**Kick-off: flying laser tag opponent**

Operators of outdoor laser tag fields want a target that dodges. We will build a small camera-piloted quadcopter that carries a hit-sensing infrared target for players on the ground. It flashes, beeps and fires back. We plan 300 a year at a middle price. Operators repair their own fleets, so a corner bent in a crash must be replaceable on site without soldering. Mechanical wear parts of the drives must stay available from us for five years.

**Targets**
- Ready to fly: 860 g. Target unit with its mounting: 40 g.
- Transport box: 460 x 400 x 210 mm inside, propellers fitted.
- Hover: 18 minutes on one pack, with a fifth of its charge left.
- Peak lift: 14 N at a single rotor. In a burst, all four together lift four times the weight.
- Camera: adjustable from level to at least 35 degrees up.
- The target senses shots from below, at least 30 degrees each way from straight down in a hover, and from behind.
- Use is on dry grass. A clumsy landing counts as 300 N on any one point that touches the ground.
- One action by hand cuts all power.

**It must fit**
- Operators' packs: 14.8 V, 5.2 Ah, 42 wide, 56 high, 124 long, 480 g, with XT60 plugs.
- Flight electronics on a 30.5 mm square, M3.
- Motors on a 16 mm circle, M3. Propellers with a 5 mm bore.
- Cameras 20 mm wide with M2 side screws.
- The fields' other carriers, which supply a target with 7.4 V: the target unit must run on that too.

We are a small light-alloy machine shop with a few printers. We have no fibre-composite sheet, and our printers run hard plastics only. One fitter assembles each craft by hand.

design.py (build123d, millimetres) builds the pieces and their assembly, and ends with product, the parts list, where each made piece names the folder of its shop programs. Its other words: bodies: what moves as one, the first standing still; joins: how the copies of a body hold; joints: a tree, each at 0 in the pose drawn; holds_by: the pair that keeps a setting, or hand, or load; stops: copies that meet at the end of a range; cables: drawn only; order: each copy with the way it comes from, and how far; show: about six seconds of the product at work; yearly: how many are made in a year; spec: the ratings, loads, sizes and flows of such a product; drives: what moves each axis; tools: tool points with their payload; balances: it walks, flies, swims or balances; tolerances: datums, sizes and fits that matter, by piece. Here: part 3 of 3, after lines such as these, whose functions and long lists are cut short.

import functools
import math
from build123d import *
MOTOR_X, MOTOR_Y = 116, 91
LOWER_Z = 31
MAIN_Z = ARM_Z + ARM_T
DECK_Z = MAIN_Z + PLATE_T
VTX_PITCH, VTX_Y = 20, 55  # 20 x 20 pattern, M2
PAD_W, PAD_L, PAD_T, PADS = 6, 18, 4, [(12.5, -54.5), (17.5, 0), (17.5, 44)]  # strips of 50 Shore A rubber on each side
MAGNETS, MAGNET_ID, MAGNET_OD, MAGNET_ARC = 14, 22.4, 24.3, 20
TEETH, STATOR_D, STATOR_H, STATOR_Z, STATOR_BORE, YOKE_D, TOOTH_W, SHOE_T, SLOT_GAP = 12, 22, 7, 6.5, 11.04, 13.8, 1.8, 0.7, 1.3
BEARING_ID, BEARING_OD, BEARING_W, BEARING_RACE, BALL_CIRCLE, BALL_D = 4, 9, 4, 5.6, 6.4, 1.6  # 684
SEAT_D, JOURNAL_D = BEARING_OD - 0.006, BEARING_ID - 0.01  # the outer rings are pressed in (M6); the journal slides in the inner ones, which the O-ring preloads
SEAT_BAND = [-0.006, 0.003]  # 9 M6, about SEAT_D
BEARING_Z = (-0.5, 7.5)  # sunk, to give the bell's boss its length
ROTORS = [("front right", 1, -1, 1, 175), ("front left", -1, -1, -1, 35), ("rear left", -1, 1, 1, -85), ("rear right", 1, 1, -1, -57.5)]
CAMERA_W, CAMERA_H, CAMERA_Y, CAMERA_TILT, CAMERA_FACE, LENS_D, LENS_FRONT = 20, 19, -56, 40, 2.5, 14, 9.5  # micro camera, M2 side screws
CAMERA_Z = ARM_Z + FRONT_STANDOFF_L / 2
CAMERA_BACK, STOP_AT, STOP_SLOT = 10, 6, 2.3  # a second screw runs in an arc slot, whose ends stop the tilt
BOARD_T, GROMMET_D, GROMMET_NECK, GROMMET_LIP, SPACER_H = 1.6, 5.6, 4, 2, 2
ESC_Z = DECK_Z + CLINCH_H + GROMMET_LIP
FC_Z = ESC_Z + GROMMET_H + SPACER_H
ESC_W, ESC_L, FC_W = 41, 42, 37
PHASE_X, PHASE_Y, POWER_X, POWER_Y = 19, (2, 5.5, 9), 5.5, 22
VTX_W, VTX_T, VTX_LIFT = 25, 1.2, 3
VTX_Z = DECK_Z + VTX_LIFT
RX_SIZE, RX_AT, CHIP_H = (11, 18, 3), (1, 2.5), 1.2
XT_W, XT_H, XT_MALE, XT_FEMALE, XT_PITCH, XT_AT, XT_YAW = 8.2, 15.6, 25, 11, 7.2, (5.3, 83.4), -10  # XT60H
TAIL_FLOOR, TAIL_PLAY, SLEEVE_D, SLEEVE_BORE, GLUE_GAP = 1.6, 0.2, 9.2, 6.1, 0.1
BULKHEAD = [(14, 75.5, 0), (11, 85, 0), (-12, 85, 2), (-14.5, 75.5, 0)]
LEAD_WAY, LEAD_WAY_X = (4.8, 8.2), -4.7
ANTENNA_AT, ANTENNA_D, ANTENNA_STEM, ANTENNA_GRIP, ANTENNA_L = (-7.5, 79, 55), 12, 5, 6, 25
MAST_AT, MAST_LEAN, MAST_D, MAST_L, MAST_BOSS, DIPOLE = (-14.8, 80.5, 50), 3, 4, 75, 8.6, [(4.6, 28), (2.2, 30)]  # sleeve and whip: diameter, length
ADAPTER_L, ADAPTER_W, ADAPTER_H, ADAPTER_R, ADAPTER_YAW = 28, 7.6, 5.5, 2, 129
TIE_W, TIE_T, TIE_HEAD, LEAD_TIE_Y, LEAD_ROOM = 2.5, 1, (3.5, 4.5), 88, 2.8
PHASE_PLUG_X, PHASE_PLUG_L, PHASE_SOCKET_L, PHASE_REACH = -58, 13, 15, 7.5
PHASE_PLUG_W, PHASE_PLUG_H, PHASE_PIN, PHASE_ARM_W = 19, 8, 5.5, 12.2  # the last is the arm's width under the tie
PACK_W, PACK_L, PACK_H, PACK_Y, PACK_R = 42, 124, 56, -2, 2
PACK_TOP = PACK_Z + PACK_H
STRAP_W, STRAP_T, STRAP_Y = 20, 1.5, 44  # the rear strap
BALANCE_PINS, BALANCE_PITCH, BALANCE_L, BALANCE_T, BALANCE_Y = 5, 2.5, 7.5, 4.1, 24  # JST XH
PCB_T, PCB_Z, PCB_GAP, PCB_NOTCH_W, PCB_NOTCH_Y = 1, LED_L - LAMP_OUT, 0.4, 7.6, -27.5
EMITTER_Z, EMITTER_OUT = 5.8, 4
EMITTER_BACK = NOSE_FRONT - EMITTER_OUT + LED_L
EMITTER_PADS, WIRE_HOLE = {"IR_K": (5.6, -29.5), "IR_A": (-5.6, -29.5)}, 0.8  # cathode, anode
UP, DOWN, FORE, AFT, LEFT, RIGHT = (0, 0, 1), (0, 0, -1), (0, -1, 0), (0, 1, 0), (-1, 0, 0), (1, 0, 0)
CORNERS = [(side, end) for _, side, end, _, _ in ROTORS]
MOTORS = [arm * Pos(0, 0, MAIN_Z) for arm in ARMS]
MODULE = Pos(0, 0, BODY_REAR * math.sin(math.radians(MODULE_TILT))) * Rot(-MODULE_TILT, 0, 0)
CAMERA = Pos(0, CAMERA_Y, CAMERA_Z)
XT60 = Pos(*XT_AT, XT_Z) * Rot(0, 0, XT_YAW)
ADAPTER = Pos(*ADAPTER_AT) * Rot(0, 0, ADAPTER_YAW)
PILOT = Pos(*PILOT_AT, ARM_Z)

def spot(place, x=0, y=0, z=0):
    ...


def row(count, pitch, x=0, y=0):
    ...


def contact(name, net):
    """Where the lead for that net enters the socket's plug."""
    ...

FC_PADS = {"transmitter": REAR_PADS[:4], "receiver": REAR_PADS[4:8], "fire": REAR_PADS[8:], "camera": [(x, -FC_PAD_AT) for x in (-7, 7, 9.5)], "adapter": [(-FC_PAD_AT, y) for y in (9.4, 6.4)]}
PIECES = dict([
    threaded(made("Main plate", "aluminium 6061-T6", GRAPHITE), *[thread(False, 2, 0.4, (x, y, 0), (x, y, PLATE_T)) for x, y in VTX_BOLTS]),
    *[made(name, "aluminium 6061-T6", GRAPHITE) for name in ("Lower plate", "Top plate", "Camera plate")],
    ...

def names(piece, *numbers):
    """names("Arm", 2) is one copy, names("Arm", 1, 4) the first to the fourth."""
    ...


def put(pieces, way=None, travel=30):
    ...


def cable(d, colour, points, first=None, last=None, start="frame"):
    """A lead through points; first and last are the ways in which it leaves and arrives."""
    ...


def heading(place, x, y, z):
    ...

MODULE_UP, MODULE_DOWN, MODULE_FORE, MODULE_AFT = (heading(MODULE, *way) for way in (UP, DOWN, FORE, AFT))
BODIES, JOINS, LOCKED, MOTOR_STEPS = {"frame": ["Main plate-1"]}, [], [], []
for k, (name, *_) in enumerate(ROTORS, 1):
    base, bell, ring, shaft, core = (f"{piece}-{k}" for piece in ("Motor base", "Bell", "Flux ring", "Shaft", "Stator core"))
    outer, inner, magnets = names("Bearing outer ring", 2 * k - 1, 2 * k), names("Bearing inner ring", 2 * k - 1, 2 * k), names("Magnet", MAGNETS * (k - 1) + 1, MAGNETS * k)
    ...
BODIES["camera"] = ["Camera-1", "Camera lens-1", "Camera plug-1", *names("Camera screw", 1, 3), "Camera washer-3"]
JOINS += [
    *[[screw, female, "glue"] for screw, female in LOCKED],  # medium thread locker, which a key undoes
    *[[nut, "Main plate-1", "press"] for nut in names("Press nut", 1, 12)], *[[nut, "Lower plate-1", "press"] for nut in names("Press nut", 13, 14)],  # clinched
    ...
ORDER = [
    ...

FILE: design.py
    put(names("Battery pad", 1, 6), UP), put("Plug label-1", UP), put(["Battery-1", *names("Battery foam", 1, 2), "Balance plug-1"], UP), {"put": ["Battery strap-1"], "in_place": "tied"}, {"put": ["Module strap-1"], "in_place": "tied"},
    put("Pack plug-1", heading(XT60, *AFT))]

# Rails and leads
#   14.8 V, 12 A in a hover; the flight controller holds the four motors together to 60 A lasting and 120 A in bursts: pack, 12 AWG pair, XT60 (the hard disconnect), 12 AWG pair, speed controller with 470 uF
#   A flight pack has no fuse: the controllers limit its current and warn at 3.5 V a cell, and it is charged off the craft through its balance plug
#   motor phases, 35 A peak each: one channel of the speed controller, three 20 AWG leads and a three-pole plug along the arm; it also brakes, and senses the rotor by back-EMF
#   14.8 V, 1.5 A: speed controller, eight-wire harness (supply, four throttle signals, current, telemetry), flight controller
#   5 V, 2 A from the flight controller: camera (three wires), receiver (four wires); the radio's arm switch and the failsafe stop the motors
#   9 V, 2 A from the flight controller: video transmitter (four wires, 0.35 A), sleeved adapter (two wires, 0.9 A at most); a coaxial lead from each radio to its antenna
#   7.4 V, 1 A from the adapter: two wires, the module's supply socket and fuse; the fire signal and its ground have two pads of their own on the flight controller
#   5 V, 0.5 A and 3.3 V in the module: team LEDs, sounder, emitter (two wires), pilot's LED (four wires); processor and both hit sensors
RED_LEAD, BLACK_LEAD, YELLOW_LEAD, GREEN_LEAD = "#e0143c rubber", "black rubber", "#f2c200 rubber", "#12a088 rubber"
POWER_LEAD, PACK_BEND = 4.4, 14.5  # 12 AWG, and the radius of its loop behind the plug
ESC_TOP, FC_TOP, VTX_TOP = ESC_Z + BOARD_T, FC_Z + BOARD_T, VTX_Z + VTX_T
RX_END, RX_Z = RX_AT[1] + RX_SIZE[1] / 2, FC_TOP + CHIP_H + RX_SIZE[2] / 2
CABLES = []
for motor, (side, end) in zip(MOTORS, CORNERS):
    inward = heading(motor, *LEFT)
    for k, pad in enumerate(PHASE_Y):  # from the motor to its plug, and from there to the speed controller
        v, pin = side * end * 1.7 * (k - 1), side * end * PHASE_PIN * (k - 1)
        outer = [spot(motor, *p) for p in ((-8.6, v, 4.2), (-15, v, 2.6), (-25, 1.25 * v, 2), (PHASE_PLUG_X + PHASE_PLUG_L, pin, PHASE_PLUG_H / 2))]
        inner = [spot(motor, *p) for p in ((PHASE_PLUG_X - PHASE_SOCKET_L, pin, PHASE_PLUG_H / 2), (-92, 1.25 * v, 2.2), (-107, v, 5.5))]
        CABLES.append(cable(1.6, BLACK_LEAD, outer, last=inward))
        CABLES.append(cable(1.6, BLACK_LEAD, [*inner, (side * (25.6 - 1.6 * k), end * (pad / 2 + 11), ESC_TOP + 1.4), (side * PHASE_X, end * pad, ESC_TOP + 0.9)], inward))
for pole, colour in ((1, RED_LEAD), (-1, BLACK_LEAD)):
    pin, rear = pole * XT_PITCH / 2, XT_MALE + XT_FEMALE
    loop = [spot(XT60, 2.4 * pole * math.sin(t / 2), rear + PACK_BEND * math.sin(t), pin + PACK_BEND * (1 - math.cos(t))) for t in map(math.radians, (0, 45, 90, 135))]
    CABLES.append(cable(POWER_LEAD, colour, [(4 * pole, PACK_Y + PACK_L / 2, PACK_TOP - 4), (4 + 3 * pole, 96, 104), *loop[::-1]], AFT, heading(XT60, *FORE)))
    CABLES.append(cable(POWER_LEAD, colour, [spot(XT60, 0, 0, pin), spot(XT60, 0, -9, pin), (2 + 2 * pole, 62, 53.8 + 0.5 * pin), (5.6 * pole, 46, 54), (6.2 * pole, 32, 53), (POWER_X * pole, POWER_Y, ESC_TOP + POWER_LEAD / 2)], heading(XT60, *FORE)))
    # The adapter's two pairs pass the bulkhead and the cable tie on top of its hanger; the red leads then drop on the right of it, the black ones on the left
    feed, lie = FC_PADS["adapter"][pole < 0], DECK_Z + TAIL_FLOOR + PAD_T
    thick, thin = ([(LEAD_WAY_X + 1.1 * pole, y, lie + rise) for y in (BULKHEAD[0][1], 79, BULKHEAD[1][1], LEAD_TIE_Y)] for rise in (0.85, 2.2))
    drop = [(-2, 93.4, 47.2), (0.2, 97.2, 43.6)] if pole > 0 else [(-7.8, 93.4, 47), (-8.8, 98.4, 43.4)]
    entry = spot(ADAPTER, 0, -1.2, -0.7) if pole > 0 else spot(ADAPTER, 3.5, ADAPTER_W / 2, -0.7)
    CABLES.append(cable(1.6, colour, [(*feed, FC_TOP + 0.9), (-21.5 + pole, 13, 55.5), (-19.5 + pole, 30, 55), (-14.5 + pole, 50, 55.5), (-6 + 0.5 * pole, 66, 50.5 + pole), *thick, *drop, entry]))
    CABLES.append(cable(1.1, colour, [contact("supply", "VIN" if pole > 0 else "GND"), (-2 * pole, 28.2, 10), (-8 - pole, 38, 22), (-19 - pole, 50, 37), (-17.5 - pole, 57, 50), (-9, 63, 52 + pole), (-6.2 + 0.6 * pole, 69.5, 51 + 0.5 * pole),
                                      *thin, *[(x + 0.5 * pole, y + 0.9, z + 1) for x, y, z in drop], (*entry[:2], entry[2] + 1.4)], MODULE_AFT))
    CABLES.append(cable(1.1, YELLOW_LEAD if pole > 0 else colour, [contact("fire", "TRIGGER" if pole > 0 else "GND"), (21.5 - pole, 25.7, 10.5), (21 - pole, 35, 28), (19.5 - pole, 36, 46), (16 - pole, 24.5, 57),
                                                                   (*FC_PADS["fire"][pole < 0], FC_TOP + 0.7)], MODULE_AFT))
    x, y = EMITTER_PADS["IR_A" if pole > 0 else "IR_K"]
    side = math.copysign(1, x)
    CABLES.append(cable(0.7, colour, [spot(MODULE, *p) for p in ((1.27 * side, EMITTER_BACK + 1, EMITTER_Z), (2.7 * side, -35.4, 8.6), (4.4 * side, -34, 12), (x, y - 1.4, 12.6), (x, y, PCB_Z + PCB_T))], last=MODULE_DOWN))
for k, (x, _) in enumerate(row(BALANCE_PINS, BALANCE_PITCH)):  # the cells' taps, too short to reach a propeller
    rear = PACK_Y + PACK_L / 2
    CABLES.append(cable(1.2, BLACK_LEAD if k else RED_LEAD, [(0.6 * x - 11, rear, PACK_TOP - 6), (0.6 * x - 10, rear + 6, PACK_TOP - 1), (0.7 * x - 6, rear - 1, PACK_TOP + 4), (x, STRAP_Y - STRAP_W / 2, PACK_TOP + 4), (x, BALANCE_Y + BALANCE_L / 2, PACK_TOP + BALANCE_T / 2)], AFT, FORE))
for k in range(8):  # harness
    x = k - 3.5
    CABLES.append(cable(0.8, (RED_LEAD, BLACK_LEAD, *["white rubber"] * 4, YELLOW_LEAD, GREEN_LEAD)[k], [(x, -ESC_L / 2 - 1.8, ESC_TOP + 1.45), (x, -27.5, ESC_TOP + 5.2), (x, -FC_W / 2 - 1.8, FC_TOP + 1.45)], FORE, AFT))
for k, colour in enumerate((RED_LEAD, BLACK_LEAD, YELLOW_LEAD)):
    way = (-6, 6, 7.3)[k]  # the camera's leads bow sideways, as slack for its tilt
    CABLES.append(cable(1, colour, [spot(CAMERA, 1.25 * (k - 1), CAMERA_BACK + 1.5), (0.7 * way, -36.5, 44.5), (way, -29.5, 50), (way, -24, 57.5), (*FC_PADS["camera"][k], FC_TOP + 0.6)], AFT, start="camera"))
for k, colour in enumerate((RED_LEAD, BLACK_LEAD, YELLOW_LEAD, GREEN_LEAD)):
    CABLES.append(cable(1, colour, [(*FC_PADS["transmitter"][k], FC_TOP + 0.6), (-3.6 + 1.2 * k, 31, 55.5), (-2.4 + 1.4 * k, 40, 54.5), (-2.4 + 1.6 * k, 44.3, VTX_TOP + 0.1)], last=DOWN))
    CABLES.append(cable(1, colour, [(RX_AT[0] + 1.8 * k - 1.9, RX_END, RX_Z), (*FC_PADS["receiver"][k], FC_TOP + 0.6)], AFT, (0, 1, -1)))
CABLES.append(cable(1.2, "grey rubber", [(-3, VTX_Y + 11.2, VTX_TOP + 1.2), (-5.6, 73.5, 54.2), ANTENNA_AT], (0, 1, 0.5), AFT))
CABLES.append(cable(1.1, "grey rubber", [(RX_AT[0] - 4, RX_END, RX_Z), (-6, 30, 58), (-15, 50, 58), (-20.8, 62, 54), (-21, 69, 47.5), (-18.2, 75.3, 44.8), (-15.6, 79.3, 46.3), MAST_AT], AFT, UP))
# The pilot's lead: up through the nose window, round the bumper's end, then round its middle. Each row: a point, and the way the four wires spread there
PILOT_LEAD = [((7.5, -52.8, 18.7), (1, 0, 0)), ((3.5, -59.5, 24), (1, 0, 0)), ((1.5, -60.8, 31.5), (1, 0, 0)), ((2.5, -66.5, 37.3), (1, 0, -0.2)), ((6.5, -73, 40.3), (0.5, -0.3, -0.8)), ((12, -74.8, 40.6), (0, -0.4, -0.9)),
              ((17.6, -71.4, 35.3), (-0.3, -0.9, 0)), ((17.9, -67.5, 29), (-0.2, -0.9, 0)), ((13.5, -66, 24.3), (0, -1, 0.3)), ((5, -65.5, 22.5), (0, -0.8, 0.6)), ((-1.5, -62.5, 26.5), (0.8, -0.5, 0)), ((-1.5, -61, 32.5), (1, 0, 0)),
              ((1.5, -67, 37), (1, 0, 0)), ((5.5, -75, 37), (1, 0, 0)), ((6, -78, 31.5), (1, 0, 0)), ((4, -75, 26.3), (1, 0, 0)), ((0.5, -67, 26.3), (1, 0, 0)), ((-1, -62.5, 31), (1, 0, 0)), ((-2.5, -65.5, 35.6), (0.7, -0.4, 0))]
for k, (colour, net) in enumerate(((RED_LEAD, "+5V"), (BLACK_LEAD, "GND"), (YELLOW_LEAD, "DATA3"), (GREEN_LEAD, "RETURN"))):
    winding = [tuple(Vector(*p) + Vector(*spread) * 1.25 * (k - 1.5)) for p, spread in PILOT_LEAD]
    CABLES.append(cable(1.2, colour, [contact("pilot", net), *winding, spot(PILOT, 1, 1.3, 1.5 + 0.7 * k)], MODULE_FORE))

ROTOR_TURNS = 2160

product = {
    "name": "FPV quadcopter with laser tag target",
    "yearly": 300,
    "pieces": PIECES,
    "bodies": BODIES,
    "joins": JOINS,
    "joints": [*[{"name": name, "type": "hinge", "on": "frame", "moves": f"{name} rotor", "at": [side * MOTOR_X, end * MOTOR_Y, MAIN_Z + STATOR_Z], "axis": [0, 0, sense]} for name, side, end, sense, _ in ROTORS],
               # Set by hand, from level to 40 up, and clamped by the three side screws
               {"name": "camera tilt", "type": "hinge", "on": "frame", "moves": "camera", "at": [0, CAMERA_Y, CAMERA_Z], "axis": [-1, 0, 0], "range": [0, CAMERA_TILT], "holds_by": ["Camera washer-1", "Camera-1"]}],
    "stops": [{"joint": "camera tilt", "at": end, "between": ["Camera screw-3", "Camera plate-2"]} for end in (0, CAMERA_TILT)],
    # 1800 KV gives 5.3 mN m/A: 30 A lasting, 35 A peak, and 26,600 rpm unloaded at 14.8 V; the propeller holds it to about 18,000
    "drives": [{"joint": name, "by": [f"Stator core-{k}", f"Magnet-{MAGNETS * k}"], "rated": 0.16, "peak": 0.185, "speed": 26600 * 6, "brake": False} for k, (name, *_) in enumerate(ROTORS, 1)],
    "tools": [{"on": "Lower plate-1", "at": [0, 0, LOWER_Z], "payload_kg": 0.04}],
    "balances": True,  # it flies; on the ground it settles nose down onto the module's three screw heads, with the propellers clear
    "tolerances": {"Motor base": {"features": [{"at": [SEAT_D / 2, 0, z + BEARING_W / 2], "size": SEAT_BAND} for z in BEARING_Z]}},
    "cables": CABLES,
    "order": ORDER,
    "show": [{"move": {"camera tilt": CAMERA_TILT}, "seconds": 1}, {"light": True, "seconds": 0.5},
             {"move": {name: ROTOR_TURNS for name, *_ in ROTORS}, "seconds": 4.5, "steady": True}],
    "spec": {"grams": 860, "volts": 14.8, "mates": [["Main plate-1", "holes 30.5"], ["Arm-1", "PCD 16"]],
             "loads": [{"on": f"Motor base-{k}", "newtons": 14, "way": [0, 0, 1]} for k in range(1, 5)]},
}
